**Collaborative robot arm, six axes, 1300 mm reach**

**Who and why**
- For factories that run their own machine-tending and packing cells beside people, and pay for their own repairs.
- A dead joint now stops a cell for days, until a specialist comes.

**What it must do**
- Carry 12.5 kg at 1300 mm reach.
- Turn at 120°/s at base and shoulder, and 180°/s elsewhere.
- Turn a full circle each way on every axis; the elbow must fold at least 140° each way.
- Return to a point within ±0.1 mm.
- Feel forces at the tool, up to 100 N in any direction.
- Hold its load in any pose when the supply fails.

**Where it works**
- IP54, 0 to 50 °C, any shift pattern.
- Beside people, under ISO 10218-1: no loose cables, no open gaps at the joints.

**What it must fit**
- Stand: four M8 on a 170 mm circle, and two 8 mm pins 120 mm apart, 10 mm off centre.
- Tool face: ISO 9409-1-50-4-M6.
- Supply: 48 V DC from the existing control box, 350 W in usual work.

**Handling and repair**
- At most 40 kg, for two people to mount.
- Any joint replaced on site within two hours, with hand tools.

**Business**
- 5,000 arms a year.
- Works cost at most €9,000 without the control box.
- The maker machines light metal and assembles by hand. It has no furnace for aluminium, and the tooling money covers four metal-casting dies.

**Design reasoning**

**1. Full stretch sets the shoulder**

I set the links at 612.7 and 571.55 mm, with 119.85 mm from there to the tool's axis: 1304 mm. The payload then asks 12.5 × 9.81 × 1.304 = 160 N m of the shoulder. I estimate the arm's own weight at another 125 N m, so 285 N m in all. The elbow sees 85 N m from the payload and about 43 N m from 8.7 kg of forearm and wrist. At wrist 1, a load centred on the tool face is 167 mm out and asks 20 N m, plus about 3 for the wrist itself.

**2. Six closed joints, three sizes**

Motors in the base with belts up the arm would lighten it, but one repair would open the whole arm. So each axis is a closed module: output at one end, lid at the other, and a side port for its neighbour.

One size for all fails. The large gear, roller bearing and motor weigh 4.3 kg, the small set 0.9 kg. Each large set at the wrist would add about 40 N m at the shoulder. Six sizes would need too many dies. Three sizes serve: 151 mm barrels for base and shoulder, 116 for the elbow, 92 for the wrist.

**3. Links that pass each other**

A forked elbow would close on its own arm. Instead the upper arm stands 176 mm beside the base axis and the forearm steps back 137 mm. The elbow folds 160° each way before wrist 1 meets the shoulder.

**4. Gear and motor for each axis**

A planetary gear with 1 arcminute of play moves the tool 0.38 mm at full reach. A strain wave gear avoids that play. With its hat held and the circular spline as output, a 100:1 set gives 101:1.

| Axes | Needed, holding | Lasting | Peak | Motor speed, needed / wound for |
|---|---|---|---|---|
| Base, shoulder | 285 N m (shoulder) | 281 | 330 | 2020 / 2550 rpm |
| Elbow | 128 | 140 | 150 | 3030 / 3750 |
| Wrists | 23 | 35 | 54 | 3030 / 4000 |

On the first three axes the lasting figure is the mean load that the gear bears while it turns; standing still, the large motor holds 4.3 × 101 × 0.8 = 347 N m. The motor limits the wrists. One crossed roller bearing round each gear takes the tilting load; its moment rating must be confirmed with the order.

An absolute 19-bit ring reads each output through the wire tube. One step is 0.016 mm at full reach.

**5. A pin instead of a large brake**

A magnet that holds a friction brake open must beat its full clamping force all shift. Here a spring lifts a 6 mm pin into a three-spoked wheel, and a small solenoid holds it clear with 1 W.

The wheel slips between bronze washers, so a sudden catch spares the gear. On the large joint: 330 N × 0.32 × 2 faces × 22.5 mm × 101 = 480 N m. With friction at 0.25 it still holds 375 N m, above the drive's peak.

The price is travel: the motor may turn 120° before a spoke meets the pin, too much for shoulder and elbow.

**6. Tubes, bonded and clamped**

Strength hardly matters: 330 N m gives about 10 MPa in the 108 mm upper tube, at its thinned mouth. Stiffness does. The payload bends this tube enough to lower the tool by 0.35 mm; the forearm's 85 mm section there would give 1.25 mm. So the links get different tubes, both 6061-T6.

Welding would soften them, and we cannot heat-treat them again. Their ends are bonded over 22 mm, with a close land to centre them and a key to align them.

Beside the elbow, V-clamps with two M4 screws each part the long links quickly. Face teeth carry the twist, and one missing tooth allows only one position.

**7. Four dies for six housings**

At 5,000 arms a year, die-cast A380 suits the T-shaped housings. Large, medium, small and small with a longer port use all four dies. The cores need draft, and the bores and seats are machined.

The elbow corner is hollow and narrows at both mouths, so a steel core could not come out. It is sand-cast in A356, and the foundry supplies it in T6. The foot, with no die left, is turned and milled from 6061.

**8. Wires that turn with the joints**

Travel is limited, so a slip ring would only add wear and cost. Two twisted pairs, power and RS-485, run from board to board through 14 mm bores, held on both sides of each joint and loose between. Power wires are 1 mm² as far as the elbow, and thinner beyond a 5 A fuse.

At each side port a moulded guard separates wires and brake wheel. Each drive board has a second processor that can cut motor and brake by itself.

**9. Feeling 100 N through a stiff wrist**

The tool flange hangs on three 7 × 7 mm spokes of 7075-T6. An axial 100 N gives 33 N × 3 mm / 57 mm³ = 1.7 MPa at the gauge elements, about 25 microstrain. That is faint for foil gauges; silicon ones read it without softer spokes.

**10. Closing the gaps**

Every output runs with a 0.5 mm gap. A PTFE strip covers it and the screw heads, and a rubber band stretches over both. Foam of 3 mm, squeezed to 2, seals each PC-ABS lid.

**Making**
- Die-cast, machined, painted: six housings.
- Sand-cast, machined, painted: elbow corner.
- Turned, some also milled: foot, tubes and ends, flanges, gear covers, shafts, hubs, brake pins, tool end.
- Forged and heat-treated by the supplier, then machined: clamp halves.
- Stamped: mounting plates, brake wheels, friction washers, gland plate.
- Moulded: lids, bands, wire guards.
- Cut: lid gaskets, PTFE strips, heat blocks.
- Coiled: brake pin springs.
- Placed and soldered: drive boards, tool board.
- Bought: gears, bearings, motors, encoders, solenoids, seals, connectors.

**Assembly**
1. Bond the stator into the housing.
2. Build shaft, gear cover, hub and rotor; join them to gear and roller bearing.
3. Screw this unit in from the output end, then the output flange with its wire tube.
4. From the lid side fit pin, brake wheel, encoders, mounting plate and drive board.
5. Bond the tube ends; build the tool end and the wired foot.
6. Join the links from the foot outward, threading the wires first. Two odd screw positions in each radial ring fix the angle.
7. Fit strips, bands, guards, wire grips and lids.

**Service**

A lid opens with three to six M3 screws. A joint comes away after its bands and strips, its radial screws (at the elbow, also a clamp), its bus ties and its bus plugs. The plug beside the hub is wider than the wire tube, so its contacts must be released with a pick. That is slow, and the joint's weakest point for repair.

**Check against the brief**
- 12.5 kg at 1300 mm: met as a short hold. Turning the tool outward adds 6 N m, and the large motor holds 347 N m against these 291; its heat in a long hold at 50 °C must still be worked out. The 291 N m is within the 330 N m peak, but leaves little for acceleration at full stretch, where cycle times must be worked out. The elbow then holds 134 of its 140 N m. Wrist 1 allows the load's centre to lie about 100 mm beyond the tool face, but the elbow at full stretch only about 60. The shoulder gear's 281 N m counts only while it turns: out with the load and back without, always at full stretch, the mean is ∛((291³ + 125³) / 2) = 237 N m. Full loads both ways would pass the limit by 4%, so the gear's life in such a cell must be confirmed with its maker before release. Rated at 178 N m, it lasts (178 / 237)³ = 42% of its rated hours even at 237 N m, so work in any shift pattern is not yet proven either.
- Speeds: within the motors' winding speeds; to be tested under load. Missed for the full load lifted at full stretch: 291 N m × 2.09 rad/s / 0.8 = 760 W, against 13 A × 48 V = 624 W. That needs a stronger supply, fuse and wires, if the buyer's control box allows.
- Travel: met at the joints, 360° each way, elbow 160°. A full shoulder circle carries the elbow under the foot, so on a bench or column the shoulder stops short of it; that needs a bracket with free room below.
- ±0.1 mm: to be tested.
- 100 N sensing: to be tested on top of the load's own 123 N, and sideways, where the signal is a third.
- Holding without supply: missed at shoulder and elbow. Every axis holds by calculation once its pin has caught, but before that a joint may sag 1.2°, or 27 mm at the tool from the shoulder alone. That can crush a hand under the load, so before release shoulder and elbow need spring-set friction brakes, which grip at any angle, in place of their pins. Their torque, length and heat must be worked out, and they will draw more than 1 W each. The model still has the pins on both joints. Wrist 1 keeps its pin and may drop the tool 3.5 mm; the buyer must say whether that counts as holding.
- IP54, 0 to 50 °C, ISO 10218-1: to be tested.
- Stand: met in its sizes, four 8.5 mm holes on 170 mm, pin hole and slot 120 mm apart and 10 off centre; the fit for the pins must still be set. Tool face: met, four M6 on 50 mm, 63 h8 boss, 31.5 H7 recess.
- 48 V, 350 W: planned at 7.3 A; to be tested.
- 40 kg: met; 33.5 kg as drawn leaves 6.5 kg for the two new brakes.
- Two-hour joint change: to be tested; if the pick takes too long, the hub needs a plug that passes its bore.
- Four dies, no aluminium furnace: met, with all four used.
- €9,000, 5,000 a year: not costed; bought parts must be priced and hand assembly timed. Shared modules, four dies and plain bonded tubes serve it.

design.py (build123d, millimetres) builds the pieces and their assembly, and ends with product, the parts list, where each made piece names the folder of its shop programs. Its other words: bodies: what moves as one, the first standing still; joins: how the copies of a body hold; joints: a tree, each at 0 in the pose drawn; stops: copies that meet at the end of a range; couples: gears, screws, belts and cables; followers: pushed along until they touch; springs: their two ends; order: each copy with the way it comes from, and how far; show: about six seconds of the product at work; stands: false if it is held, hung or bolted down; mounted: what a wall, door or bench holds; yearly: how many are made in a year; spec: the ratings, loads, sizes and flows of such a product; drives: what moves each axis; tools: tool points with their payload; harnesses: wires and cables with their ends, holds and runs, cut to length; tolerances: datums, sizes and fits that matter, by piece. Part 1 of 4:

FILE: design.py
"""Six-axis collaborative robot arm, 1300 mm reach, 12.5 kg payload."""
import functools
import math
from collections import defaultdict
from dataclasses import dataclass

from build123d import *


# ---------------------------------------------------------------- axes and pose
SHOULDER_HEIGHT, UPPER_ARM, FOREARM = 180.7, 612.7, 571.55
WRIST_OFFSET, WRIST_STEP, TOOL_STEP = 174.15, 119.85, 116.55
LEAN, RISE = 33, 15  # upper arm from upright, forearm from level
FOOT_TURN, TOOL_TURN = -40, 15  # where the cable notch and the tool connector point

# ---------------------------------------------------------------- fits and screws
SLIP, CLOSE, PRESS, CAM_PRESS, BEARING_PRESS, BOND = 0.05, 0.02, 0.05, 0.035, 0.01, 0.05  # on the diameter
HUB_FIT, WIRE_TUBE_FIT = "H6", "h6"  # ISO 286: the rotor hub's bore and the wire tube's pressed end
CAM_FIT, CAM_SEAT_FIT = "H6", "h5"  # the wave generator's bore and its seat on the shaft
COVER_PLAY, COVER_FIT, SPLINE_SEAT_FIT = 0.01, "h6", "H6"  # the gear cover's pilot and the output flange's, which line up the motor shaft's bearings
LEAD, EDGE, BARREL_EDGE = 0.5, 0.3, 0.4  # lead-in chamfer, broken edge, and the chamfer on a casting beside each band
PITCH = {2: 0.4, 2.5: 0.45, 3: 0.5, 4: 0.7, 5: 0.8, 6: 1}
CLEARANCE = {2: 2.4, 2.5: 2.9, 3: 3.4, 4: 4.5, 5: 5.5}
CAP_HEAD = {2: 3.8, 2.5: 4.5, 3: 5.5, 4: 7, 5: 8.5}
COUNTERBORE = {3: 6.5, 4: 8, 5: 9.5}
SUNK_HEAD = {3: 6.72, 4: 8.96, 5: 11.2}
HEX_KEY = {2: 1.5, 2.5: 2, 3: 2.5, 4: 3, 5: 4}
RING_SCREWS = 12  # in every screw ring
HALF_STEP = 180 / RING_SCREWS
ODD_SCREW = 12  # in each radial ring two screws stand this far each side of x, so that links mate one way only
SUNK = 0.25  # radial screw heads under the lip's skin

# ---------------------------------------------------------------- sizes that all joint modules share
RIM_SLOPE = 18
CORE_DRAFT, WALL_DRAFT, LID_DRAFT, RIB_DRAFT = 1.3, 0.5, 1, 1
PORT_STEP = 0.5  # the port is this much slimmer than the barrel, so that the blend runs all round
BAND_T, BAND_PROUD, BAND_GRIP, SLIDE_T, RUN_GAP = 1.8, 0.3, 0.4, 0.5, 0.5
BAND_LIP, BAND_LIP_W, BAND_SQUEEZE = 1, 0.5, 0.2  # each edge of a band is a lip that presses on the shoulder beside it
BULKHEAD, RIB, WINDOW, POST = 5, 2.5, 26, 6  # bulkhead, ribs, wire window and standoff posts of the housings
POST_PAD, POST_PLACE = 1, 0.05  # each post ends in a pad, which is faced to within this from the gear's seat
LID_WALL, SKIRT_PLAY, SKIRT_WALL, SKIRT_DROP, BEAD_TOP, SCREW_POCKET = 2.2, 0.6, 1.5, 1.5, 4.5, 7
GASKET_T, GASKET_GAP, GASKET_W = 3, 2, 3.2  # closed-cell foam, which takes up the 0.3 by which the stack of standoffs strays
FLANGE_WEB, FLANGE_HUB, FLANGE_HUB_D, GROMMET_WEB, GROMMET_HOLE, GROMMET_D, GROMMET_BORE, GROMMET_RIM = 11.5, 3.5, 24, 1.5, 10, 14, 7, 2
FLANGE_RELIEF = 1  # pocket between the output flange's hub and its screws
BEARING_W, BEARING_RISE, BEARING_RING, SEAL_W, SEAL_RISE, PRELOAD_H = 7, 12, 1.9, 4, 7, 1.5  # 68 series bearings
COVER_HUB, COVER_LEDGE, GROOVE_PLAY, SPLINE_SPIGOT_H = 17.5, 7.5, 0.1, 2
CAM_HUB, KEY, KEY_L, KEY_DEPTH = 12, 3, 10, 1.8  # DIN 6885 key in the wave generator
WIRE_TUBE_D, WIRE_TUBE_BORE, WIRE_TUBE_END, WIRE_TUBE_FLAT, HUB_BORE = 18, 14, 17, 8.1, 20
TAIL_D, TAIL_W, TAIL_FLANGE_D, TAIL_FLANGE_T = 23, 4, 24.5, 0.8  # F6703 bearing at the wire tube's encoder end
SHEET, BEND_R = 1.52, 1.6  # mounting plates and brake wheels
BRAKE_TEETH, BRAKE_TOOTH, BRAKE_RISE, BRAKE_SPRING_H, STROKE = 3, 2.5, 9.5, 2.5, 3
WASHER_T, WASHER_W, FLUTE_D, FLUTE_DEPTH, BRAKE_PLAY = 0.91, 5, 5, 1.5, 0.2  # the brake's friction washers, and the hub's flutes for their tabs
WAVE_SQUEEZE = 0.3  # wave springs are drawn this far into their seats; free, they stand 1 to 2.2 higher than fitted
PIN_D, PIN_SHANK, PIN_VENT, PIN_COLLAR, PIN_COLLAR_H, PIN_STEM, PIN_BOSS = 6, 16, 0.35, 10, 2.5, 3, 11
PIN_CLEAR = 1  # over and under the released collar
PIN_SPRING, PIN_SPRING_FREE, PIN_SPRING_D, PIN_SPRING_WIRE, PIN_SPRING_COILS = 6, 12.2, 5.4, 0.4, 7  # 1.6 N with the brake released, 0.8 N with it set
RING_D, RING_H, READER_H = 40, 4, 4  # encoders
READ_GAP = 0.5  # the readers take 0.1 to 1; the shoulders that the rings sit on stray by 0.3, and the faced posts by 0.05
RING_SEAT, RING_SKIRT, RING_SCREW_R, RING_THREAD = 28, 1.2, 12, 4.5  # the motor ring's spigot and its three M2
SET_SCREW, SET_SCREW_AT = (2.5, 8), 157  # of the output ring
READER_IN, READER_OUT, READER_W, READER_SCREWS = 15, 29, 18, [(25, -6), (25, 6)]
SOLENOID, SOLENOID_LIFT, SOLENOID_SCREWS, SOLENOID_LEADS = (12.6, 12, 25), 3.5, [(3, 5), (-3, 20)], 17
SOLENOID_AXIS = SOLENOID[0] / 2
COIL_D, PLUNGER_D, PLUNGER_CONE, POLE_ANGLE, POLE_H, PUSH_ROD, PUSH_CAP = 10.2, 5, 2.5, 30, 9, 1.5, 1.5
TIE_TAB, TIE_TAB_H, TAB_ROOT, TAB_RELIEF, WIRE_NOTCH, READER_NOTCH = 5, 10, 4.7, 2.5, 10, 5
PORT_TAB_H, PLUG_WAY = 22, 18  # the bus is tied above the board, and its JST VH plug passes plate and board beside that tab
GUARD_W, GUARD_WALL, GUARD_DEEP, GUARD_DROP, GUARD_PLAY = 9.4, 1.2, 6, 22, 0.1  # the channel that leads the bus past the brake wheel
GUARD_LOOP, GUARD_PIP, GUARD_BARB, TIE_DROP = (3.5, 7.5), 1.8, 0.6, 3.5  # its loop round the tab, and its catch, which lies under the tie
BOARD_T, BOARD_STANDOFF, STUD, BRIDGE_ROW = 1.6, 12, 6, -17.3
HEAT_BLOCK, HEAT_ROW, HEAT_SCREWS, HEAT_THREAD, HEAT_PAD_T = (50, 12, 10), -27, (-18, 18), 5.5, 2.5  # under the power stages of axes 1 to 3
GRIP_RIM = 4  # of the rubber grip that holds the bus in each board


@dataclass(frozen=True)
class Module:
    """One size of joint. Its origin is where the axes cross; z runs to the lid, x out of the side port."""
    name: str
    d: float  # barrel
    end: float  # origin to the barrel's output end, and to the end of the port
    band: float
    blend: float  # between barrel and port
    rim: float  # height of the sloping rim on the axis
    top: float
    lid_edge: float
    crown: float
    post_r: float
    posts: tuple  # angles of the lid screws
    # the inside
    wall: float
    spigot: float
    port_ribs: int
    m: int  # thread of the screw rings
    screws: tuple  # lengths: gear, output flange, radial
    screw_start: float
    gear: int  # frame size of the strain wave gear
    gear_d: float
    gear_pcd: float
    spline_d: float
    spline_pcd: float
    spline_spigot: float  # centres the circular spline, and with it the output flange, in the crossed roller bearing
    race_d: float
    stack: tuple  # thicknesses: circular spline, crossed roller bearing, hat, gear cover, bulkhead at the screws
    pilot: float  # depth of the circular spline's seat beyond the barrel's end
    journal: float
    shaft_ring: tuple  # snap rings at the fixed bearing: thickness, groove, width
    cover_ring: tuple
    shaft_bore: float
    hub_press: float  # the loosest pair still grips at 100 C, though the aluminium hub grows more than the steel shaft
    motor: tuple  # stator outside and inside, rotor bore, stack length, end winding, bare rim
    slots: int
    poles: int
    brake_seat: float
    spoke: tuple  # of the brake wheel: length of the point and width behind it, root's height over the bore, its width and fillet, ring between the spokes
    brake_spring_t: float  # with three waves, which then work at 970 to 1170 MPa
    circlip: tuple  # DIN 471: thickness, groove, groove width, back, lug
    solenoid_at: float
    readers_at: float
    phases_at: float
    lid_standoff: float
    grip_bore: float

    r = property(lambda j: j.d / 2)
    lip_r = property(lambda j: j.r + BAND_PROUD - BAND_T - SLIDE_T)
    screw_line = property(lambda j: (j.band - RUN_GAP) / 2)  # radial screws, from the lip's root
    z_web = property(lambda j: -j.end - j.pilot)
    z_back = property(lambda j: j.z_web - FLANGE_WEB)
    socket = property(lambda j: j.pilot + FLANGE_WEB - j.band)  # how far a spigot goes in past the lip's root
    z_gear = property(lambda j: j.z_web + j.stack[0] + RUN_GAP)
    z_hat = property(lambda j: j.z_gear + j.stack[1])
    z_cover = property(lambda j: j.z_hat + j.stack[2])
    z_seat = property(lambda j: j.z_cover + j.stack[3])
    z_floor = property(lambda j: j.z_seat + BULKHEAD)
    z_cam = property(lambda j: j.z_web + 1)
    z_bearing = property(lambda j: j.z_seat - COVER_LEDGE - BEARING_W)
    z_seal = property(lambda j: j.z_seat - 1.5 - SEAL_W)
    z_stator = property(lambda j: j.z_seat + 1.5 + j.motor[4])
    z_stator_top = property(lambda j: j.z_stator + j.motor[3])
    z_sleeve = property(lambda j: j.z_stator_top + j.motor[4] - 2.5)
    z_brake = property(lambda j: j.z_sleeve + BRAKE_RISE)
    z_collar = property(lambda j: j.z_brake - PIN_CLEAR - PIN_COLLAR_H)
    z_boss = property(lambda j: j.z_collar - PIN_CLEAR)
    z_pin_spring = property(lambda j: j.z_collar - PIN_SHANK - PIN_SPRING)
    z_clutch = property(lambda j: j.z_brake - 2 * WASHER_T - BRAKE_SPRING_H)
    z_circlip = property(lambda j: j.z_brake + SHEET + WASHER_T)
    z_ring = property(lambda j: j.z_brake + 6.5)
    z_plate = property(lambda j: j.z_ring + RING_H + READ_GAP + READER_H)
    z_tail = property(lambda j: j.z_plate + SHEET + TAIL_FLANGE_T - TAIL_W)
    z_absolute = property(lambda j: j.z_plate + SHEET + READER_H + READ_GAP)
    z_board = property(lambda j: j.z_plate + SHEET + BOARD_STANDOFF)
    z_lid_seat = property(lambda j: j.z_board + BOARD_T + j.lid_standoff)
    pin_r = property(lambda j: j.post_r - 2.5)
    plate_r = property(lambda j: j.post_r + 4)
    tie_r = property(lambda j: j.post_r - 2.5)  # outer face of the tie tabs
    cam_seat = property(lambda j: j.journal + 3)
    hub_seat = property(lambda j: j.journal - 1)
    teeth_d = property(lambda j: j.gear * 2.54)
    growth = property(lambda j: j.plate_r / SMALL.plate_r - 1)
    rim_top = property(lambda j: j.rim + j.r * tan(RIM_SLOPE))

    def wall_r(self, z):
        """Inside the barrel, on the lid side."""
        return self.r - self.wall - (self.rim_top - z) * tan(CORE_DRAFT)

    def on_board(self, x, y, share=1):
        """A place on the smallest drive board, moved outward as the board grows."""
        return x * (1 + self.growth * share), y * (1 + self.growth * share)


LARGE = Module("Large", d=151, end=81, band=14, blend=5, rim=55.5, top=97, lid_edge=14, crown=2, post_r=66, posts=(30, 90, 150, 210, 270, 330),
               wall=2.6, spigot=140, port_ribs=12, m=5, screws=(45, 30, 16), screw_start=15, gear=32, gear_d=142, gear_pcd=131, spline_d=110, spline_pcd=100,
               spline_spigot=86, race_d=106, stack=(14, 28, 4, 5, 8), pilot=3.5, journal=40, shaft_ring=(1.5, 39, 2.3), cover_ring=(1.5, 53.2, 2.3), shaft_bore=30,
               hub_press=0.08, motor=(115, 87, 72, 25, 6.5, 2.8), slots=24, poles=28, brake_seat=40, spoke=(12, 7, 10, 11.5, 9, 5), brake_spring_t=0.9,
               circlip=(1.75, 37.5, 1.85, 4.4, 6), solenoid_at=120, readers_at=180, phases_at=240, lid_standoff=35, grip_bore=3.2)
MEDIUM = Module("Medium", d=116, end=62.5, band=12, blend=4, rim=43.5, top=78, lid_edge=11, crown=1.5, post_r=50, posts=(45, 135, 225, 315),
                wall=2.4, spigot=104, port_ribs=12, m=4, screws=(35, 25, 12), screw_start=0, gear=25, gear_d=110, gear_pcd=100, spline_d=85, spline_pcd=75,
                spline_spigot=68, race_d=81, stack=(10, 21, 3, 4, 7), pilot=3, journal=30, shaft_ring=(1.5, 29.2, 2.3), cover_ring=(1.5, 43, 2.3), shaft_bore=22,
                hub_press=0.07, motor=(85, 63, 51, 23, 5.5, 2.2), slots=18, poles=20, brake_seat=32, spoke=(9, 6, 8, 10, 7, 4), brake_spring_t=0.6,
                circlip=(1.5, 30.3, 1.6, 3.6, 5.2), solenoid_at=105, readers_at=180, phases_at=270, lid_standoff=25, grip_bore=2.7)
SMALL = Module("Small", d=92, end=55, band=10, blend=6, rim=35.5, top=60, lid_edge=8, crown=1, post_r=38, posts=(60, 180, 300),
               wall=2.2, spigot=80, port_ribs=6, m=3, screws=(30, 20, 10), screw_start=15, gear=20, gear_d=85, gear_pcd=77, spline_d=70, spline_pcd=62,
               spline_spigot=55, race_d=64, stack=(7.5, 19, 2.5, 2.5, 6.3), pilot=2.5, journal=25, shaft_ring=(1.2, 24.3, 1.75), cover_ring=(1.5, 37.8, 2.3), shaft_bore=20,
               hub_press=0.06, motor=(60, 43, 33, 10, 4.5, 1.8), slots=18, poles=20, brake_seat=30, spoke=(4, 4, 7, 8, 5, 3.5), brake_spring_t=0.4,
               circlip=(1.5, 28.6, 1.6, 3.5, 5), solenoid_at=120, readers_at=210, phases_at=330, lid_standoff=20, grip_bore=2.4)
SHOULDER_OFFSET = 2 * LARGE.end + LARGE.band
ELBOW_OFFSET = 2 * MEDIUM.end + MEDIUM.band
WRIST_1_STEP = WRIST_OFFSET - SHOULDER_OFFSET + ELBOW_OFFSET
SHORT_PORT = WRIST_STEP - SMALL.end - SMALL.band  # wrists 1 and 3
LONG_PORT = WRIST_1_STEP - SMALL.end - SMALL.band  # wrist 2

# ---------------------------------------------------------------- tubes, corner and V-clamps
UPPER_D, FORE_D = 108, 85
UPPER_BORE, FORE_BORE, LAP, LAP_WALL, GLUE_GAP = 99, 80, 22, 3, 0.2  # bonded laps
LAP_STEP, LAP_PILOT, LAP_KEY_IN, LAP_KEY_PROUD = 0.5, 4, 9, 0.9  # a close land centres each lap, and a key keeps the axes parallel while it cures
LAP_KEYWAY = LAP_KEY_IN + KEY_L / 2 + 2
SHOULDER_FLARE, ELBOW_FLARE, CORNER_FLARE, WRIST_FLARE, FLARE_RIM = 30, 12, 16, 12, 2.5
CORNER_PORT, CLAMP_BAND = 80, 15
CORNER_WALL, NECK_R, NECK_BORE, NECK_FILLET, V_LIP_R, V_LIP, V_FLANK, FACE_GAP = 4, 42, 70, 1, 45, 3, 30, 0.2
RIBBED_BORE, NECK_RIBS, NECK_RIB_R = 79, 24, 32.5  # the die-cast neck cannot be so thick: it has ribs in a wider bore
FACE_TEETH, TOOTH_DEPTH, TOOTH_H = 12, 1.5, 1.4  # one place has no tooth, so that the flanges mate one way only
CLAMP_W, CLAMP_SLIT, CLAMP_SCREW_R, CLAMP_SEAT, CLAMP_THREAD, FORGE_DRAFT = 14, 1, 50.5, 8, 10, 3
CLAMP_R, CLAMP_BORE_R = MEDIUM.lip_r + SLIDE_T, NECK_R + 0.75
MOUNT, MOUNT_T, MOUNT_H, MOUNT_BRIDGE, MOUNT_SLOT, MOUNT_IN = 19, 1.2, 4.5, 8, (4, 1.6), 10  # tie mounts in the laps of the tube ends, a finger's length from their mouths
UPPER_TUBE_START = LARGE.end + LARGE.band + SHOULDER_FLARE
UPPER_TUBE_L = UPPER_ARM - UPPER_TUBE_START - MEDIUM.end - CLAMP_BAND - ELBOW_FLARE
FORE_TUBE_START = CORNER_PORT + CLAMP_BAND + CORNER_FLARE
FORE_TUBE_L = FOREARM - FORE_TUBE_START - SHORT_PORT - SMALL.band - WRIST_FLARE

# ---------------------------------------------------------------- foot
FOOT_D, FOOT_SKIRT, FOOT_NECK = 190, 20, 79
FOOT_H = SHOULDER_HEIGHT - LARGE.end - LARGE.band
BOLT_PCD, BOLT_HOLE, BOLT_SEAT, SCALLOP_R, SCALLOP_FLARE = 170, 8.5, 28, 8.5, 54  # four M8
DOWEL, DOWEL_X, DOWEL_R, DOWEL_DEPTH, DOWEL_SLOT = 8, 10, 60, 10, 2  # hole and slot for 8 mm pins
TERRACES = [(22, 86, 15, 10), (44, 79, 16, 11), (62, 68, 0, 12)]  # depth, radius, bolt lobe, dowel lobe
TERRACE_FILLET, TERRACE_BLEND, FOOT_FLOOR = 9, 3, 6
FOOT_ROOF = TERRACES[-1][0]
NOTCH_W, NOTCH_H, GLAND_X, GLAND_M, GLAND_H = 14, 16, -30, 16, 18
GLAND_PLATE_D, GLAND_PLATE_T, GLAND_SCREW_R = 33, 0.91, 13.4
ROOF_HOLES, ROOF_HOLE_D, ROOF_HOLE_DEPTH = [(-15, -19), (-15, 19), (7, 21), (7, -21)], 3.3, 3
BUSH_X, BUSH_FLANGE, BUSH_COLLAR = 85, 2, (12, 8)  # rubber bush in the notch
BUSH_TIE_W, BUSH_TIE_T, BUSH_TIE_HEAD = 2.5, 1, 4.5  # cable tie round its collar
EARTH_AT = (-30, 36)
LEAD_D, LEAD_Z, FERRITE_X, FERRITE_L, PLUG_X, PLUG_D = 8.5, 10.5, 30, 26, 150, 26  # base lead and its plug

# ---------------------------------------------------------------- tool end; z = 0 is the tool face, ISO 9409-1-50-4-M6
TOOL_D, BOSS_D, BOSS_H, TOOL_PCD, RECESS_D, RECESS_H, TOOL_PIN, TOOL_THREAD = 90, 63, 6.5, 50, 31.5, 6.2, 6, 8
BOSS_FIT, RECESS_FIT, TOOL_PIN_FIT = "h8", "H7", "H7"  # ISO 9409-1-50-4-M6
TOOL_H = TOOL_STEP - SMALL.end - SMALL.band
SOCKET_Z, SOCKET_FLAT, SOCKET_FLAT_W, SOCKET_TAIL = TOOL_H - 14, 42, 13, 7
SOCKET_COLLAR, SOCKET_H, CAP_D, CAP_H = 4, 10, 10, 7.5
TOOL_ROOM, TOOL_LEDGE, BOSS_GAP = 77, 19.5, 0.5
FLEXURE_T, FLEXURE_HUB, FLEXURE_RIM, SPOKE, SPOKES, GAUGE_R = 7, 36, 63, 7, (60, 180, 300), 24
FLEXURE_FILLET, FLEXURE_PILOT, HUB_SCREW_R, RIM_SCREW_R, TOOL_STANDOFF = 3.5, 10, 12, 35, 6
GAUGE, TOOL_TIE, TOOL_TIE_SPAN, TOOL_TIE_HOLE = (6, 6.4, 0.4), (-2, 12), 6.5, 3  # gauge carrier; the bus is tied to the tool board through two holes
HUB_PIN, RIM_PIN, SENSOR_PIN_L, SENSOR_PIN_PLAY = (4, 14), (3, RIM_SCREW_R), 12, 0.1  # diameter and radius of the pins that clock and drive the flange
SENSOR_PIN_GRIP = 0.02  # their seats are reamed this much under size
TOOL_RELIEF_R, TOOL_RELIEF_Z = 28.5, 14
O_RING, O_RING_Z, O_GROOVE = (60, 2), 13, (60.6, 2.65)
TOOL_BOARD_Z = TOOL_LEDGE + FLEXURE_T + TOOL_STANDOFF

UP, DOWN = (Align.CENTER, Align.CENTER, Align.MIN), (Align.CENTER, Align.CENTER, Align.MAX)
OUTWARD = (Align.MIN, Align.CENTER)
PORT_SECTION = Plane(origin=(0, 0, 0), x_dir=(0, 0, 1), z_dir=(0, 1, 0))  # radius and length of what turns about x


def tan(degrees):
    return math.tan(math.radians(degrees))


def polar(r, degrees, z=0):
    return (r * math.cos(math.radians(degrees)), r * math.sin(math.radians(degrees)), z)


def half_section(points, plane=Plane.XZ):
    """The sketch of a round piece, from corners (radius, height), (radius, height, chamfer) or (radius, height, 0, fillet)."""
    with BuildSketch(plane) as section:
        with BuildLine():
            Polyline(*[p[:2] for p in points], close=True)
        make_face()
        for r, z, *edge in points:
            if edge:
                corner = section.vertices().sort_by_distance((r, z, 0))[0]
                chamfer(corner, edge[0]) if edge[0] else fillet(corner, edge[1])
    return section.sketch


def ring_section(inner_d, outer_d, z0, z1):
    return half_section([(inner_d / 2, z0), (outer_d / 2, z0), (outer_d / 2, z1), (inner_d / 2, z1)])


def drill_depth(m, thread):
    return thread + 3 * PITCH[m]


def tapped_holes(m, thread):
    """Blind threads at the current locations, each with its tap drill."""
    Cylinder(m / 2, thread, align=DOWN, mode=Mode.SUBTRACT)
    Cylinder((m - PITCH[m]) / 2, drill_depth(m, thread), align=DOWN, mode=Mode.SUBTRACT)


def mouths(d):
    """Chamfers holes of this diameter at the current locations."""
    Cone(d / 2 - LEAD, d / 2 + LEAD, 2 * LEAD, align=DOWN, mode=Mode.SUBTRACT)


def radial_places(r, z):
    """A ring of places whose z looks outward."""
    angles = [ODD_SCREW, *[2 * HALF_STEP * k + HALF_STEP for k in range(1, RING_SCREWS - 1)], -ODD_SCREW]
    return [Rot(0, 0, angle) * Location((r, 0, z), (0, 90, 0)) for angle in angles]


def key_seat(floor, z):
    """The outline of a parallel key that lies along z, on +x."""
    with BuildSketch(Plane.YZ.offset(floor)) as seat:
        with Locations((0, z)):
            SlotOverall(KEY_L, KEY, rotation=90)
    return seat.sketch


def radial_thread(j):
    return j.screws[2] - (j.lip_r - SUNK - j.spigot / 2) + 2 * PITCH[j.m]


def lip_holes(j, root):
    """The countersunk holes of a lip whose root lies at this place."""
    with Locations(*[root * place for place in radial_places(j.lip_r + SUNK, j.screw_line)]):
        Cylinder(CLEARANCE[j.m] / 2, j.lip_r - j.spigot / 2 + 1, align=DOWN, mode=Mode.SUBTRACT)
        Cone(1, SUNK_HEAD[j.m] / 2 + 2 * SUNK, SUNK_HEAD[j.m] / 2 + 2 * SUNK - 1, align=DOWN, mode=Mode.SUBTRACT)


def lip_corners(j, root):
    """The lip that takes a spigot, from its root outside to the bottom of its bore."""
    tip = root + j.band - RUN_GAP
    return [(j.lip_r, root), (j.lip_r, tip, EDGE), (j.spigot / 2, tip, LEAD), (j.spigot / 2, root - j.socket)]


def v_lip_corners(root):
    """The neck and lip that a V-clamp grips, from the root to the lip's rim."""
    middle = root + CLAMP_BAND / 2
    return [(NECK_R, root, 0, NECK_FILLET), (NECK_R, middle - V_LIP - (V_LIP_R - NECK_R) * tan(V_FLANK), 0, NECK_FILLET), (V_LIP_R, middle - V_LIP)]


TOOTH_ANGLES = [360 / FACE_TEETH * k for k in range(1, FACE_TEETH)]
TOOTH_L = V_LIP_R - NECK_BORE / 2 + 4


def tooth_section(angle, z, way, height):
    """A face tooth or its groove, across the flange: its flanks meet at z and open along way."""
    with BuildSketch(Plane(origin=polar(NECK_BORE / 2 - 2, angle, z), x_dir=polar(1, angle + 90), z_dir=polar(1, angle))) as tooth:
        with BuildLine():
            Polyline((0, 0), (height / tan(V_FLANK), way * height), (-height / tan(V_FLANK), way * height), close=True)
        make_face()
    return tooth.sketch


def rim_plane(j, lift=0):
    return Plane(origin=(0, 0, j.rim + lift), x_dir=(1, 0, tan(RIM_SLOPE)), z_dir=(-tan(RIM_SLOPE), 0, 1))


def rim_outline(j, r, lift):
    """Where the sloping rim cuts a barrel of radius r."""
    with BuildSketch(rim_plane(j, lift)) as outline:
        Ellipse(r / math.cos(math.radians(RIM_SLOPE)), r)
    return outline.sketch


# ---------------------------------------------------------------- cast housings and corner
ALONG_X = Rot(0, 90, 0)
STOCK = 0.6  # left on the castings for machining


def housing_skin(j, port, stock=0):
    """Barrel and side port with their blend, cut off at the sloping rim."""
    with BuildPart() as skin:
        Cylinder(j.r, 2 * j.d, rotation=(0, 0, 180))
        with BuildSketch(Plane.YZ.rotated((90, 0, 0))):
            Circle(j.r - PORT_STEP)
        extrude(amount=j.d)
        fillet([e for e in skin.edges() if e.geom_type not in (GeomType.LINE, GeomType.CIRCLE)], j.blend)
        split(bisect_by=rim_plane(j), keep=Keep.BOTTOM)
        split(bisect_by=Plane.XY.offset(-j.end - stock), keep=Keep.TOP)
        split(bisect_by=Plane.YZ.offset(port + stock), keep=Keep.BOTTOM)
    return skin.part


def chamfer_ends(casting):
    """The edges of a casting's skin beside its two bands."""
    chamfer([*casting.faces().sort_by(Axis.Z)[0].edges(), *casting.faces().sort_by(Axis.X)[-1].edges()], BARREL_EDGE)


@functools.cache
def lid_room(j, stock=0):
    """What the core on the lid side forms: the room round the stator's sleeve, between ribs and posts"""
    high, wall_r = j.rim_top, j.wall_r
    sleeve_r, deep = j.motor[0] / 2 + 2.5, j.z_sleeve - j.z_floor
    with BuildPart() as room:
        revolve(half_section([(0, j.z_sleeve), (sleeve_r, j.z_sleeve), (sleeve_r + deep * tan(2), j.z_floor, 0, 1), (wall_r(j.z_floor), j.z_floor, 0, 1),
                              (wall_r(high + 1), high + 1), (0, high + 1)]), Axis.Z)
        for angles, r, z in ((j.posts, j.post_r, j.z_plate - POST_PAD), ([j.solenoid_at], j.pin_r, j.z_boss - 1)):
            with BuildSketch(Plane.XY.offset(z)):
                with Locations(*[Rot(0, 0, a) * Pos(r + 6, 0) for a in angles]):
                    SlotCenterToCenter(12, POST)
            extrude(amount=j.z_floor - z - 1, taper=-WALL_DRAFT, mode=Mode.SUBTRACT)
            with BuildSketch(Plane.XY.offset(j.z_sleeve - 1)):  # webs tie them to the sleeve
                with Locations(*[Rot(0, 0, a) * Pos(sleeve_r - 1, 0) for a in angles]):
                    Rectangle(r - sleeve_r + 1, POST - 1, align=OUTWARD)
            extrude(amount=-deep, taper=-WALL_DRAFT, mode=Mode.SUBTRACT)
        with Locations(*[polar(j.post_r, a, j.z_plate - POST_PAD) for a in j.posts]):
            Cone(POST / 2 - 0.1, POST / 2 - 0.1 - (POST_PAD + stock) * tan(3), POST_PAD + stock, align=UP, mode=Mode.SUBTRACT)
        boss = j.z_boss - j.z_floor
        with Locations(Rot(0, 0, j.solenoid_at) * Pos(j.pin_r, 0, j.z_boss)):  # the brake pin's boss, cored
            Cone(PIN_BOSS / 2 + (boss + 1) * tan(WALL_DRAFT), PIN_BOSS / 2, boss + 1, align=DOWN, mode=Mode.SUBTRACT)
            Cone((PIN_D - STOCK) / 2 - boss * tan(CORE_DRAFT), (PIN_D - STOCK) / 2, boss, align=DOWN)
        ribs = [j.screw_start + HALF_STEP * (2 * k + 1) for k in range(RING_SCREWS)]
        with BuildSketch(Plane.XY.offset(j.z_sleeve - 7)):
            with Locations(*[Rot(0, 0, a) * Pos(sleeve_r - 1, 0) for a in ribs if a % 360 not in (*j.posts, j.solenoid_at)]):
                Rectangle(j.r - sleeve_r, RIB, align=OUTWARD)
        extrude(amount=-deep, taper=-2, mode=Mode.SUBTRACT)
        with BuildSketch(Plane.XY.offset(j.z_seat + j.stack[4])):  # pads for the gear screws' threads
            with PolarLocations(sleeve_r - 1, RING_SCREWS, j.screw_start):
                Rectangle(j.r - sleeve_r, j.m + 2.5, align=OUTWARD)
        extrude(amount=-BULKHEAD, taper=-5, mode=Mode.SUBTRACT)
    return room.part


def port_room(j, port, stock=0):
    """Pockets between the ribs that a spigot seats on, and the window for the wires"""
    seat, r, barrel = port - j.socket + stock, j.spigot / 2 - STOCK, j.gear_d / 2 + j.wall
    floor = math.sqrt(barrel ** 2 - (r - 3) ** 2)
    at = lambda x: r - (port - x) * tan(WALL_DRAFT)
    with BuildPart() as room:
        revolve(half_section([(0, floor), (at(floor), floor), (at(seat), seat), (0, seat)], PORT_SECTION), Axis.X)
        revolve(Rot(0, 0, 180) * half_section([(0, -j.r), (barrel, -j.r), (barrel, 10), (j.r, j.r), (0, j.r)]), Axis.Z, mode=Mode.SUBTRACT)
        with BuildSketch(Plane.YZ.offset(port + STOCK)):
            with PolarLocations(WINDOW / 2 - 2, j.port_ribs):
                Rectangle(r, RIB, align=OUTWARD)
        extrude(amount=floor - port - 2, taper=-CORE_DRAFT, mode=Mode.SUBTRACT)
        revolve(window_section(j, seat), Axis.X)
    return room.part


def window_section(j, x):
    inside = j.r - j.wall - 4.5
    return half_section([(0, inside), (WINDOW / 2, inside), (WINDOW / 2 + (x - inside) * tan(3), x), (0, x)], PORT_SECTION)


def elbow_port_room(stock=0):
    """The ribbed bore of the clamped port, the ring of pockets round its neck, and the window for the wires"""
    j, port, floor = MEDIUM, MEDIUM.end, 30
    bore = lambda x: RIBBED_BORE / 2 - (port + CLAMP_BAND / 2 - x) * tan(WALL_DRAFT)
    narrow = lambda x: (port - x) * tan(WALL_DRAFT)
    inner, outer, top, face = V_LIP_R + 0.8, j.r - 3.5, port + stock, port + CLAMP_BAND / 2 + stock
    with BuildPart() as room:
        revolve(half_section([(inner + narrow(floor), floor), (outer - narrow(floor), floor), (outer - narrow(top), top), (inner + narrow(top), top)], PORT_SECTION), Axis.X)
        with BuildSketch(Plane.YZ.offset(port + STOCK)):
            with PolarLocations(NECK_R, j.port_ribs):
                Rectangle(j.r - NECK_R, RIB, align=OUTWARD)
        extrude(amount=floor - port - 2, taper=-CORE_DRAFT, mode=Mode.SUBTRACT)
        revolve(half_section([(0, floor), (bore(floor), floor), (bore(face), face), (0, face)], PORT_SECTION), Axis.X)
        with BuildSketch(Plane.YZ.offset(port + CLAMP_BAND / 2 + STOCK)):
            with PolarLocations(NECK_RIB_R, NECK_RIBS, 180 / NECK_RIBS):
                Rectangle(NECK_R - NECK_RIB_R, RIB, align=OUTWARD)
        extrude(amount=floor - port - CLAMP_BAND, taper=-RIB_DRAFT, mode=Mode.SUBTRACT)
        Cylinder(j.r, 2 * j.d, rotation=(0, 0, 180), mode=Mode.SUBTRACT)
        revolve(window_section(j, port), Axis.X)
    return room.part


def v_flange_profile(root):
    face = root + (CLAMP_BAND - FACE_GAP) / 2
    return [(0, root - 1), (V_LIP_R, root - 1), (V_LIP_R, root), *v_lip_corners(root), (V_LIP_R, face), (0, face)]


def tooth_grooves(port):
    """The grooves in a clamped port's face."""
    for angle in TOOTH_ANGLES:
        groove = tooth_section(angle, port + (CLAMP_BAND - FACE_GAP) / 2 - TOOTH_DEPTH, 1, 2)
        extrude(ALONG_X * groove, amount=TOOTH_L, dir=(ALONG_X * Pos(polar(1, angle))).position, mode=Mode.SUBTRACT)


def gear_bore_profile(j):
    """Seats of the gear and the stator, bored from the output end"""
    stator_r, z = (j.motor[0] + BOND) / 2, -j.end
    return [(0, z), (j.gear_d / 2 + LEAD, z), (j.gear_d / 2, z + LEAD), (j.gear_d / 2, j.z_seat), (stator_r, j.z_seat, LEAD), (stator_r, j.z_stator_top),
            (j.motor[0] / 2 - 1, j.z_stator_top), (j.motor[0] / 2 - 1, j.z_sleeve + 1), (0, j.z_sleeve + 1)]


def make_housing(j, port):
    """The T-shaped shell of a joint. The elbow's port is clamped to its tube; the others take a spigot."""
    with BuildPart() as housing:
        add(housing_skin(j, port))
        chamfer_ends(housing)
        if j is MEDIUM:
            revolve(half_section(v_flange_profile(port), PORT_SECTION), Axis.X)
            add(elbow_port_room(), mode=Mode.SUBTRACT)
            tooth_grooves(port)
        else:
            seat = port - j.socket
            revolve(half_section([(0, seat), (j.spigot / 2, seat), (j.spigot / 2, port), (0, port)], PORT_SECTION), Axis.X, mode=Mode.SUBTRACT)
            revolve(half_section([*lip_corners(j, port)[:3], (j.spigot / 2, port)], PORT_SECTION), Axis.X)
            add(port_room(j, port), mode=Mode.SUBTRACT)
            lip_holes(j, ALONG_X * Pos(0, 0, port))
        add(lid_room(j), mode=Mode.SUBTRACT)
        revolve(half_section(gear_bore_profile(j)), Axis.Z, mode=Mode.SUBTRACT)
        with Locations((0, 0, j.z_seat)), PolarLocations(j.gear_pcd / 2, RING_SCREWS, j.screw_start):
            Cylinder(j.m / 2, j.stack[4] + 1, align=UP, mode=Mode.SUBTRACT)
        with Locations(*[polar(j.post_r, a, j.z_plate) for a in j.posts]):
            tapped_holes(3, STUD)
        with Locations(polar(j.pin_r, j.solenoid_at, j.z_boss)):
            Cylinder(PIN_D / 2, j.z_boss - j.z_pin_spring, align=DOWN, mode=Mode.SUBTRACT)
    return housing.part


def nosed_section(r, corners):
    """Half the section of a leg along x whose nose is a ball about the origin."""
    with BuildSketch(PORT_SECTION) as section:
        with BuildLine():
            CenterArc((0, 0), r, -90, 90)
            Polyline((r, 0), *corners, (0, corners[-1][1]), (0, -r))
        make_face()
    return section.sketch


def corner_skin():
    with BuildPart() as skin:
        revolve(nosed_section(MEDIUM.r, [(MEDIUM.r, CORNER_PORT)]), Axis.X)
        Cylinder(MEDIUM.r - PORT_STEP, MEDIUM.end, align=DOWN)
        fillet([e for e in skin.edges() if e.geom_type == GeomType.BSPLINE], MEDIUM.blend)
    return skin.part


def corner_core(reach=110):
    """The hollow narrows at both mouths, so it takes a sand core"""
    j, r, neck, ledge = MEDIUM, MEDIUM.r - CORNER_WALL, NECK_BORE / 2, MEDIUM.spigot / 2 - 2
    with BuildPart() as core:
        revolve(nosed_section(r, [(r, CORNER_PORT - 22), (r - 1.5, CORNER_PORT - 15), (r - 7, CORNER_PORT - 10), (neck + 3, CORNER_PORT - 8), (neck, CORNER_PORT - 5), (neck, reach)]), Axis.X)
        revolve(Rot(0, 0, 180) * half_section([(0, 0), (r - PORT_STEP, 0), (r - PORT_STEP, 20 - j.end), (ledge, 6 - j.end), (ledge, -reach), (0, -reach)]), Axis.Z)
    return core.part


CORNER_LIP = Location((0, 0, -MEDIUM.end), (180, 0, 0))


def make_elbow_corner():
    """The passive bend between the elbow's output (below) and the forearm (along x).
    The root of its neck bears 25 MPa from the clamp, and 52 for each 150 N m."""
    j = MEDIUM
    with BuildPart() as corner:
        add(corner_skin())
        chamfer_ends(corner)
        revolve(half_section(v_flange_profile(CORNER_PORT), PORT_SECTION), Axis.X)
        revolve(ring_section(0, j.spigot, -j.end, j.socket - j.end), Axis.Z, mode=Mode.SUBTRACT)
        revolve(CORNER_LIP * half_section([*lip_corners(j, 0)[:3], (j.spigot / 2, 0)]), Axis.Z)
        add(corner_core(), mode=Mode.SUBTRACT)
        tooth_grooves(CORNER_PORT)
        lip_holes(j, CORNER_LIP)
    return corner.part


# ---------------------------------------------------------------- lids, gaskets and bands
def dome_section(j, inset):
    """Half the section of a lid's crowned dome, inset from its skin."""
    low = j.rim - j.r * tan(RIM_SLOPE) - 4
    r, shoulder = j.r + 0.1 - inset, j.top - j.crown - inset
    upper = r - (shoulder - low) * tan(LID_DRAFT)
    with BuildSketch(Plane.XZ) as section:
        with BuildLine():
            Polyline((0, j.top - inset), (0, low), (r, low), (upper, shoulder))
            TangentArc((0, j.top - inset), (upper, shoulder), tangent=(1, 0))
        make_face()
        fillet(section.vertices().sort_by_distance((upper, shoulder, 0))[0], j.lid_edge - inset)
    return section.sketch


def screw_pockets(j, width, z):
    with BuildSketch(Plane.XY.offset(z)) as pockets:
        with Locations(*[Rot(0, 0, a) * Pos(j.post_r + 8, 0) for a in j.posts]):
            SlotCenterToCenter(16, width)
    return pockets.sketch


def lid_skin(j):
    bead = j.r + SKIRT_PLAY + SKIRT_WALL
    rows = [(bead + 0.1, -SKIRT_DROP), (bead, 1.8), (bead - 0.4, 2.9), (bead - 1.3, 3.7), (j.r - 2, BEAD_TOP)]
    with BuildPart() as skin:
        revolve(dome_section(j, 0), Axis.Z)
        split(bisect_by=rim_plane(j), keep=Keep.TOP)
        loft([rim_outline(j, r, lift) for r, lift in rows], ruled=True)
        extrude(screw_pockets(j, SCREW_POCKET, j.z_lid_seat + LID_WALL), amount=j.top - j.z_lid_seat, taper=-3, mode=Mode.SUBTRACT)
    return skin.part


def lid_hollow(j):
    seat = GASKET_GAP / math.cos(math.radians(RIM_SLOPE))
    with BuildPart() as hollow:
        revolve(dome_section(j, LID_WALL), Axis.Z)
        split(bisect_by=rim_plane(j), keep=Keep.TOP)
        extrude(screw_pockets(j, SCREW_POCKET + 3.6, j.z_lid_seat), amount=j.top - j.z_lid_seat, taper=-3, mode=Mode.SUBTRACT)
        loft([rim_outline(j, j.r + SKIRT_PLAY + 0.2, -SKIRT_DROP - 1), rim_outline(j, j.r + SKIRT_PLAY, seat)], ruled=True)
    return hollow.part


def make_lid(j):
    with BuildPart() as lid:
        add(lid_skin(j))
        add(lid_hollow(j), mode=Mode.SUBTRACT)
        with Locations(*[polar(j.post_r, a, j.z_lid_seat) for a in j.posts]):
            Cylinder(CLEARANCE[3] / 2, LID_WALL, align=UP, mode=Mode.SUBTRACT)
    return lid.part


def gasket_outline(j):
    r, stretch = j.r + 0.4, 1 / math.cos(math.radians(RIM_SLOPE))
    with BuildSketch() as outline:
        Ellipse(r * stretch, r)
        Ellipse((r - GASKET_W) * stretch, r - GASKET_W, mode=Mode.SUBTRACT)
    return outline.sketch


def make_lid_gasket(j):
    with BuildPart() as gasket:
        extrude(gasket_outline(j), amount=GASKET_T)
    return gasket.part


def band_profile(j, width):
    inner, outer = j.lip_r + SLIDE_T - BAND_GRIP, j.r + BAND_PROUD
    low, high = -BAND_SQUEEZE, width + BAND_SQUEEZE
    return [(inner, low), (inner + BAND_LIP_W, low), (outer, low + BAND_LIP, 0, 0.5), (outer, high - BAND_LIP, 0, 0.5), (inner + BAND_LIP_W, high), (inner, high)]


def make_band(j, width):
    with BuildPart() as band:
        revolve(half_section(band_profile(j, width)), Axis.Z)
    return band.part


SLIDE_RING_ARC, SLIDE_RING_ROOT, SLIDE_RING_PLAY = 359, 0.5, 0.2  # the strip lies clear of the radius at the lip's root


def make_slide_ring(j):
    """A strip laid round the lip, over the screw heads; it keeps the band out of the running gap"""
    with BuildPart() as ring:
        revolve(ring_section(2 * j.lip_r, 2 * (j.lip_r + SLIDE_T), SLIDE_RING_ROOT, j.band - SLIDE_RING_PLAY), Axis.Z, SLIDE_RING_ARC)
    return ring.part


# ---------------------------------------------------------------- turned pieces of a joint
def output_flange_profile(j):
    """The motor shaft's front bearing floats in it, on the preload washer."""
    rim, r, hub_end = -j.end - EDGE, (j.spigot - SLIP) / 2, j.z_back - FLANGE_HUB
    pocket, floor = (j.journal + BEARING_RISE) / 2, j.z_web - BEARING_W - PRELOAD_H
    return [(GROMMET_HOLE / 2, hub_end), (FLANGE_HUB_D / 2, hub_end, LEAD), (FLANGE_HUB_D / 2, j.z_back), (r, j.z_back, LEAD), (r, rim, EDGE),
            (j.spline_d / 2, rim, LEAD), (j.spline_d / 2, j.z_web), (pocket, j.z_web, LEAD), (pocket, floor),
            (WIRE_TUBE_END / 2, floor, EDGE), (WIRE_TUBE_END / 2, hub_end + GROMMET_WEB), (GROMMET_HOLE / 2, hub_end + GROMMET_WEB)]


def flange_screw_seat(j):
    return j.z_back + j.m + 1


def flange_relief_r(j):
    return (j.spline_pcd - COUNTERBORE[j.m]) / 2 - 1


def make_output_flange(j):
    with BuildPart() as flange:
        revolve(half_section(output_flange_profile(j)), Axis.Z)
        if j is not LARGE:
            revolve(ring_section(FLANGE_HUB_D, 2 * flange_relief_r(j), j.z_back, j.z_back + FLANGE_RELIEF), Axis.Z, mode=Mode.SUBTRACT)
        with Locations((0, 0, flange_screw_seat(j))), PolarLocations(j.spline_pcd / 2, RING_SCREWS):
            Cylinder(CLEARANCE[j.m] / 2, FLANGE_WEB, align=UP, mode=Mode.SUBTRACT)
            Cylinder(COUNTERBORE[j.m] / 2, FLANGE_WEB, align=DOWN, mode=Mode.SUBTRACT)
        with Locations(*radial_places(j.spigot / 2, j.screw_line - j.end - j.band)):
            tapped_holes(j.m, radial_thread(j))
    return flange.part


def gear_cover_profile(j):
    pocket, r, low = (j.journal + BEARING_RISE) / 2, (j.gear_d - COVER_PLAY) / 2, j.z_seat - COVER_HUB
    seal, ledge = (j.journal + SEAL_RISE) / 2, j.z_bearing + BEARING_W
    return [(pocket, low, LEAD), (pocket + 3.5, low, LEAD), (pocket + 3.5, j.z_cover), (r, j.z_cover, EDGE), (r, j.z_seat, LEAD), (j.journal / 2 + 1, j.z_seat),
            (j.journal / 2 + 1, j.z_seal + SEAL_W), (seal, j.z_seal + SEAL_W), (seal, ledge, EDGE), (pocket, ledge)]


def cover_groove(j):
    """Diameter, lower and upper flank."""
    return j.cover_ring[1], j.z_bearing - j.cover_ring[0], j.z_bearing + GROOVE_PLAY


def make_gear_cover(j):
    """Holds the motor shaft's fixed bearing between a ledge and a snap ring, against the wave generator's thrust of up to 210 N either way."""
    with BuildPart() as cover:
        revolve(half_section(gear_cover_profile(j)), Axis.Z)
        revolve(ring_section(j.journal, *cover_groove(j)), Axis.Z, mode=Mode.SUBTRACT)
        with PolarLocations(j.gear_pcd / 2, RING_SCREWS, j.screw_start):
            Cylinder(CLEARANCE[j.m] / 2, j.d, mode=Mode.SUBTRACT)
    return cover.part


def input_shaft_profile(j):
    bore, journal, cam, hub = j.shaft_bore / 2, (j.journal + BEARING_PRESS) / 2, (j.cam_seat + CAM_PRESS) / 2, (j.hub_seat + j.hub_press) / 2
    front, collar = j.z_web - BEARING_W, j.z_cam + CAM_HUB
    return [(bore, front, EDGE), (journal, front, LEAD), (journal, j.z_web), (cam, j.z_web, EDGE), (cam, collar), (cam + 1.5, collar), (cam + 1.5, collar + 2),
            (cam, collar + 2), (cam, j.z_bearing), (journal, j.z_bearing), (journal, j.z_seat + 1), (hub, j.z_seat + 2.5), (hub, j.z_stator_top, LEAD), (bore, j.z_stator_top, EDGE)]


def shaft_groove(j):
    top = j.z_bearing + BEARING_W
    return j.shaft_ring[1], top - GROOVE_PLAY, top + j.shaft_ring[0]


def make_input_shaft(j):
    """The seal's track is induction hardened to 55 HRC, then plunge ground."""
    groove, *flanks = shaft_groove(j)
    with BuildPart() as shaft:
        revolve(half_section(input_shaft_profile(j)), Axis.Z)
        revolve(ring_section(groove, j.cam_seat, *flanks), Axis.Z, mode=Mode.SUBTRACT)
        extrude(key_seat(j.cam_seat / 2 - KEY_DEPTH, j.z_cam + KEY_L / 2 + 0.5), amount=KEY, mode=Mode.SUBTRACT)
    return shaft.part


def circlip_groove(j):
    t, groove, width, *_ = j.circlip
    return groove, j.z_circlip + t - width, j.z_circlip + t


def flute_places(j):
    return [(0, side * ((j.brake_seat + FLUTE_D) / 2 - FLUTE_DEPTH)) for side in (1, -1)]


def rotor_hub_profile(j):
    low, shoulder, seat, collar = j.z_stator - 3.5, j.z_stator - 2, (j.motor[2] - BOND) / 2, j.motor[2] / 2 + 2
    brake, ring, step, top = (j.brake_seat - BRAKE_PLAY) / 2, (RING_SEAT - CLOSE) / 2, j.z_ring - EDGE, j.z_ring + RING_SKIRT
    return [(j.hub_seat / 2, low, LEAD), (collar, low, EDGE), (collar, shoulder), (seat, shoulder), (seat, j.z_clutch, EDGE), (brake, j.z_clutch),
            (brake, step, EDGE), (ring, step), (ring, top, EDGE), (HUB_BORE / 2, top), (HUB_BORE / 2, j.z_stator_top), (j.hub_seat / 2, j.z_stator_top)]


def make_rotor_hub(j):
    """Shrunk on the shaft bare, at 165 C; the magnet rotor passes over its upper end and is bonded once it is cold. Hard anodised where the brake wheel turns."""
    groove, *flanks = circlip_groove(j)
    with BuildPart() as hub:
        revolve(half_section(rotor_hub_profile(j)), Axis.Z)
        revolve(ring_section(groove, j.brake_seat + 1, *flanks), Axis.Z, mode=Mode.SUBTRACT)
        with Locations((0, 0, j.z_clutch)), Locations(*flute_places(j)):
            Cylinder(FLUTE_D / 2, j.d, align=UP, mode=Mode.SUBTRACT)
        with Locations((0, 0, j.z_ring + RING_SKIRT)), PolarLocations(RING_SCREW_R, 3):
            tapped_holes(2, RING_THREAD)
    return hub.part


def wire_tube_profile(j):
    low, step, top = j.z_back - FLANGE_HUB + GROMMET_WEB, j.z_tail - 1, j.z_absolute + RING_H
    bore, r, front, rear = WIRE_TUBE_BORE / 2, WIRE_TUBE_D / 2, (WIRE_TUBE_END + PRESS) / 2, (WIRE_TUBE_END - BEARING_PRESS) / 2
    return [(bore, low, EDGE), (front, low, EDGE), (front, low + 6), (r, low + 6), (r, step), (rear, step), (rear, top, EDGE), (bore, top, EDGE)]


def make_wire_tube(j):
    """Keeps the wires off the spinning shaft, and turns the absolute encoder's ring with the output, by a set screw on its flat, which takes 0.1 N m."""
    with BuildPart() as tube:
        revolve(half_section(wire_tube_profile(j)), Axis.Z)
        with Locations((WIRE_TUBE_FLAT, 0, j.z_absolute - LEAD)):
            Box(WIRE_TUBE_D, WIRE_TUBE_D, 2 * RING_H, align=(*OUTWARD, Align.MIN), mode=Mode.SUBTRACT)
    return tube.part


# ---------------------------------------------------------------- brake and mounting plate
def brake_wheel_corners(j):
    """A star: (x, y, radius) of each spoke's root, knee and tip, and of the ring's two corners after it."""
    point_l, knee_w, root, root_w, root_r, ring = j.spoke
    tip, back = j.pin_r - PIN_STEM / 2 - 0.7, j.brake_seat / 2 + ring
    flank = [(tip, BRAKE_TOOTH / 2, 0.8), (tip - point_l, knee_w / 2, 10), (j.brake_seat / 2 + root, root_w / 2, root_r)]
    spoke, between = [*[(x, -y, r) for x, y, r in flank[::-1]], *flank], [(back, side * 0.3 * back, back / 2) for side in (-1, 1)]
    return [(*tuple(Vector(x, y).rotate(Axis.Z, j.solenoid_at + 180 / BRAKE_TEETH * k))[:2], r) for k in range(2 * BRAKE_TEETH) for x, y, r in (spoke if k % 2 else between)]

def make_brake_wheel(j):
    """Its light spokes are evenly stressed springs: caught at full speed, one takes the wheel's own 0.5 J at 1170 MPa or less, of a yield of 1350.
    The hub then slips in it, dry on bronze: at the joint with 475, 225 or 83 N m for a friction of 0.32. From 0.25 to 0.4, which the end test checks,
    that is at least 1.2 times the weight of the loaded arm, and at most 72% of what the gear bears for a moment."""
    with BuildPart() as wheel:
        extrude(half_section([(x, y, 0, r) for x, y, r in brake_wheel_corners(j)], Plane.XY), amount=SHEET, dir=(0, 0, 1))
        Hole(j.brake_seat / 2)
    return wheel.part


def friction_washer_hole(j):
    with BuildSketch() as hole:
        Circle(j.brake_seat / 2)
        with Locations(*flute_places(j)):
            Circle((FLUTE_D - BRAKE_PLAY) / 2, mode=Mode.SUBTRACT)
        fillet([v for v in hole.vertices() if abs(v.X) < FLUTE_D], 0.5)
    return hole.sketch


def make_friction_washer(j):
    """Its two tabs turn it with the hub, so that nothing rubs on the wave spring, the circlip or the hub's shoulder."""
    with BuildPart() as washer:
        Cylinder(j.brake_seat / 2 + WASHER_W, WASHER_T, align=UP)
        extrude(friction_washer_hole(j), amount=WASHER_T, mode=Mode.SUBTRACT)
    return washer.part


PIN_TOP = SMALL.z_plate + SOLENOID_LIFT - STROKE - PUSH_CAP - SMALL.z_collar
PIN_FLAT, PIN_FLAT_END = PIN_D / 2 - PIN_VENT, -LEAD


def brake_pin_profile():
    shank = (PIN_D - 0.06) / 2
    return [(0, -PIN_SHANK), (shank, -PIN_SHANK, 0.2), (shank, 0, 0, 0.5), (PIN_COLLAR / 2, 0, EDGE), (PIN_COLLAR / 2, PIN_COLLAR_H, 0.1), (PIN_STEM / 2, PIN_COLLAR_H, 0, 0.5),
            (PIN_STEM / 2, PIN_TOP, 0.2), (0, PIN_TOP)]


def make_brake_pin():
    """Hardened to 50 HRC. The 1150 N of a spoke that strikes at full speed bend it to 370 MPa, and press its bore with 110.
    Its square-edged collar rises past a spoke's thickness in 5 ms; at 3030 rpm the gap between two spokes lasts 5.6. The flat lets the air out of its bore."""
    with BuildPart() as pin:
        revolve(half_section(brake_pin_profile()), Axis.Z)
        with Locations((PIN_FLAT, 0, PIN_FLAT_END)):
            Box(PIN_D, PIN_D, PIN_SHANK, align=(*OUTWARD, Align.MAX), mode=Mode.SUBTRACT)
    return pin.part


def make_brake_pin_spring():
    with BuildPart() as spring:
        revolve(ring_section(PIN_SPRING_D - 2 * PIN_SPRING_WIRE, PIN_SPRING_D, 0, PIN_SPRING), Axis.Z)
    return spring.part


def plate_tabs(j):
    """Angle, outer face, width and height of the solenoid's tab and of the two that take cable ties."""
    return [(j.solenoid_at, j.pin_r - SOLENOID_AXIS, SOLENOID[1], SOLENOID_LIFT + SOLENOID[2]), (0, j.tie_r, TIE_TAB, PORT_TAB_H), (j.phases_at, j.tie_r, TIE_TAB, TIE_TAB_H)]


def plate_holes(j):
    readers = [(Rot(0, 0, j.readers_at) * Pos(x, y)).position for x, y in READER_SCREWS]
    heat = [(x, HEAT_ROW, CLEARANCE[3]) for x in HEAT_SCREWS if j is not SMALL]
    return [(0, 0, TAIL_D - CLOSE), *[(*polar(j.post_r, a)[:2], CLEARANCE[3]) for a in j.posts], *[(p.X, p.Y, CLEARANCE[2]) for p in readers], *heat]


def plug_way_angle(j):
    return math.degrees((TIE_TAB / 2 + PLUG_WAY) / (j.tie_r - TAB_ROOT))


def port_notch(j):
    """Round the tie tab over the side port, and on for the bus plug."""
    root, side, angle = j.tie_r - TAB_ROOT, -TIE_TAB / 2 - TAB_RELIEF, plug_way_angle(j)
    return half_section([(j.d, side), polar(j.d, angle)[:2], (*polar(root, angle), 1), (root, TIE_TAB / 2), (root, side, 0, 1)], Plane.XY)


def plate_outline(j):
    notch = port_notch(j)
    with BuildSketch() as outline:
        Circle(j.plate_r)
        for angle, r, width in [(j.readers_at, j.post_r - READER_NOTCH, WIRE_NOTCH), *[(a, face - TAB_ROOT, w + 2 * TAB_RELIEF) for a, face, w, _ in plate_tabs(j) if a]]:
            with Locations(Rot(0, 0, angle) * Pos(r, 0)):
                RectangleRounded(j.r, width, 1, align=OUTWARD, mode=Mode.SUBTRACT)
        add(notch, mode=Mode.SUBTRACT)
    return outline.sketch


def make_mounting_plate(j):
    with BuildPart() as plate:
        extrude(plate_outline(j), amount=SHEET)
        for angle, face, width, height in plate_tabs(j):
            root = face - TAB_ROOT
            tab = half_section([(root, 0), (face, 0, 0, BEND_R + SHEET), (face, height), (face - SHEET, height), (face - SHEET, SHEET, 0, BEND_R), (root, SHEET)])
            extrude(Rot(0, 0, angle) * tab, amount=width / 2, both=True)
        for x, y, d in plate_holes(j):
            with Locations((x, y, 0)):
                Cylinder(d / 2, SHEET, align=UP, mode=Mode.SUBTRACT)
        with Locations(*[Rot(0, 0, j.solenoid_at) * Pos(j.pin_r - SOLENOID_AXIS, y, SOLENOID_LIFT + z) * ALONG_X for y, z in SOLENOID_SCREWS]):
            Cylinder(CLEARANCE[2] / 2, SHEET, align=DOWN, mode=Mode.SUBTRACT)
        with Locations(Pos(j.tie_r, 0, PORT_TAB_H - TIE_DROP) * ALONG_X):
            Cylinder(GUARD_PIP / 2, SHEET, align=DOWN, mode=Mode.SUBTRACT)
    return plate.part


def guard_outline(x, width, low, high):
    with BuildSketch(Plane.YZ.offset(x)) as outline:
        with Locations((0, (low + high) / 2)):
            Rectangle(width, high - low)
    return outline.sketch


def guard_window():
    """The room for the tab in the guard's loop, which is moulded through the back wall."""
    with BuildPart() as window:
        extrude(guard_outline(-SHEET - GUARD_PLAY, TIE_TAB + 2 * GUARD_PLAY, *GUARD_LOOP), amount=SHEET + GUARD_PLAY + GUARD_WALL)
    return window.part


def make_wire_guard():
    """Stands between the bus and the brake wheel, and with the housing's wall shuts the wires in. Its back lies on the port's tie tab, at x = 0.
    It slides down that tab once the bus is threaded, until its lip covers the tab's edge and its pip snaps into the hole."""
    with BuildPart() as guard:
        extrude(guard_outline(0, GUARD_W, -GUARD_DROP, GUARD_LOOP[1] + GUARD_WALL), amount=GUARD_DEEP, taper=RIB_DRAFT)
        extrude(guard_outline(GUARD_WALL, GUARD_W - 2 * GUARD_WALL, -2 * GUARD_DROP, PORT_TAB_H), amount=GUARD_DEEP, taper=-RIB_DRAFT, mode=Mode.SUBTRACT)
        extrude(guard_outline(0, GUARD_W, 0, PORT_TAB_H + GUARD_WALL), amount=GUARD_WALL, taper=RIB_DRAFT)
        extrude(guard_outline(0, TIE_TAB, PORT_TAB_H, PORT_TAB_H + GUARD_WALL), amount=-SHEET)
        extrude(guard_outline(0, TIE_TAB + 2 * (GUARD_PLAY + GUARD_WALL), *GUARD_LOOP), amount=-SHEET - GUARD_PLAY - GUARD_WALL)
        add(guard_window(), mode=Mode.SUBTRACT)
        with Locations((0, 0, PORT_TAB_H - TIE_DROP)):
            Cylinder((GUARD_PIP - GUARD_PLAY) / 2, GUARD_BARB, rotation=(0, 90, 0), align=DOWN)
        low = PORT_TAB_H - TIE_DROP - GUARD_PIP / 2
        extrude(half_section([(0, low), (-GUARD_BARB, low), (-GUARD_BARB, low + GUARD_BARB / tan(30))]), amount=GUARD_PIP, both=True, mode=Mode.SUBTRACT)  # lead-in
    return guard.part


def make_heat_block():
    """Leads the power stage's 8 W from the gap pad into the mounting plate, and so into the housing."""
    with BuildPart() as block:
        Box(*HEAT_BLOCK, align=UP)
        with Locations(*[Location((x, 0, 0), (180, 0, 0)) for x in HEAT_SCREWS]):
            tapped_holes(3, HEAT_THREAD)
    return block.part


def make_gap_pad():
    with BuildPart() as pad:
        Box(*HEAT_BLOCK[:2], HEAT_PAD_T, align=UP)
    return pad.part


def drive_board_outline(j):
    notch = port_notch(j)
    notches = [(j.solenoid_at, j.pin_r - SOLENOID_AXIS - SHEET - 2.6, SOLENOID[1] + 2), *[(a, j.tie_r - 0.5, WIRE_NOTCH) for a in (j.phases_at, j.readers_at)]]
    with BuildSketch() as outline:
        Circle(j.plate_r)
        for angle, r, width in notches:
            with Locations(Rot(0, 0, angle) * Pos(r, 0)):
                Rectangle(j.r, width, align=OUTWARD, mode=Mode.SUBTRACT)
        add(notch, mode=Mode.SUBTRACT)
        fillet([v for v in outline.vertices() if min(v.distance_to(corner) for corner in notch.vertices()) > EDGE], 1)
        Circle(GROMMET_HOLE / 2, mode=Mode.SUBTRACT)
    return outline.sketch


def drive_board_plugs(j):
    """Bus through the hub and through the side port, motor, both encoders, brake."""
    encoders = 9.5 - j.post_r + 30 * j.growth
    return {"J1": j.on_board(2.5, 19, 0.4), "J2": (j.post_r - 18 - 8 * j.growth, 0), "J3": (-6, j.on_board(0, BRIDGE_ROW)[1] - (14.2 if j is SMALL else 15.2)),
            "J4": (encoders, -1), "J5": (encoders + 7.5, -1), "J6": polar(j.pin_r - 4, j.solenoid_at + 1200 / j.pin_r)[:2]}


def make_drive_board(j):
    with BuildPart() as board:
        extrude(drive_board_outline(j), amount=BOARD_T)
        with Locations(*[polar(j.post_r, a) for a in j.posts]):
            Hole(1.6)
    return board.part
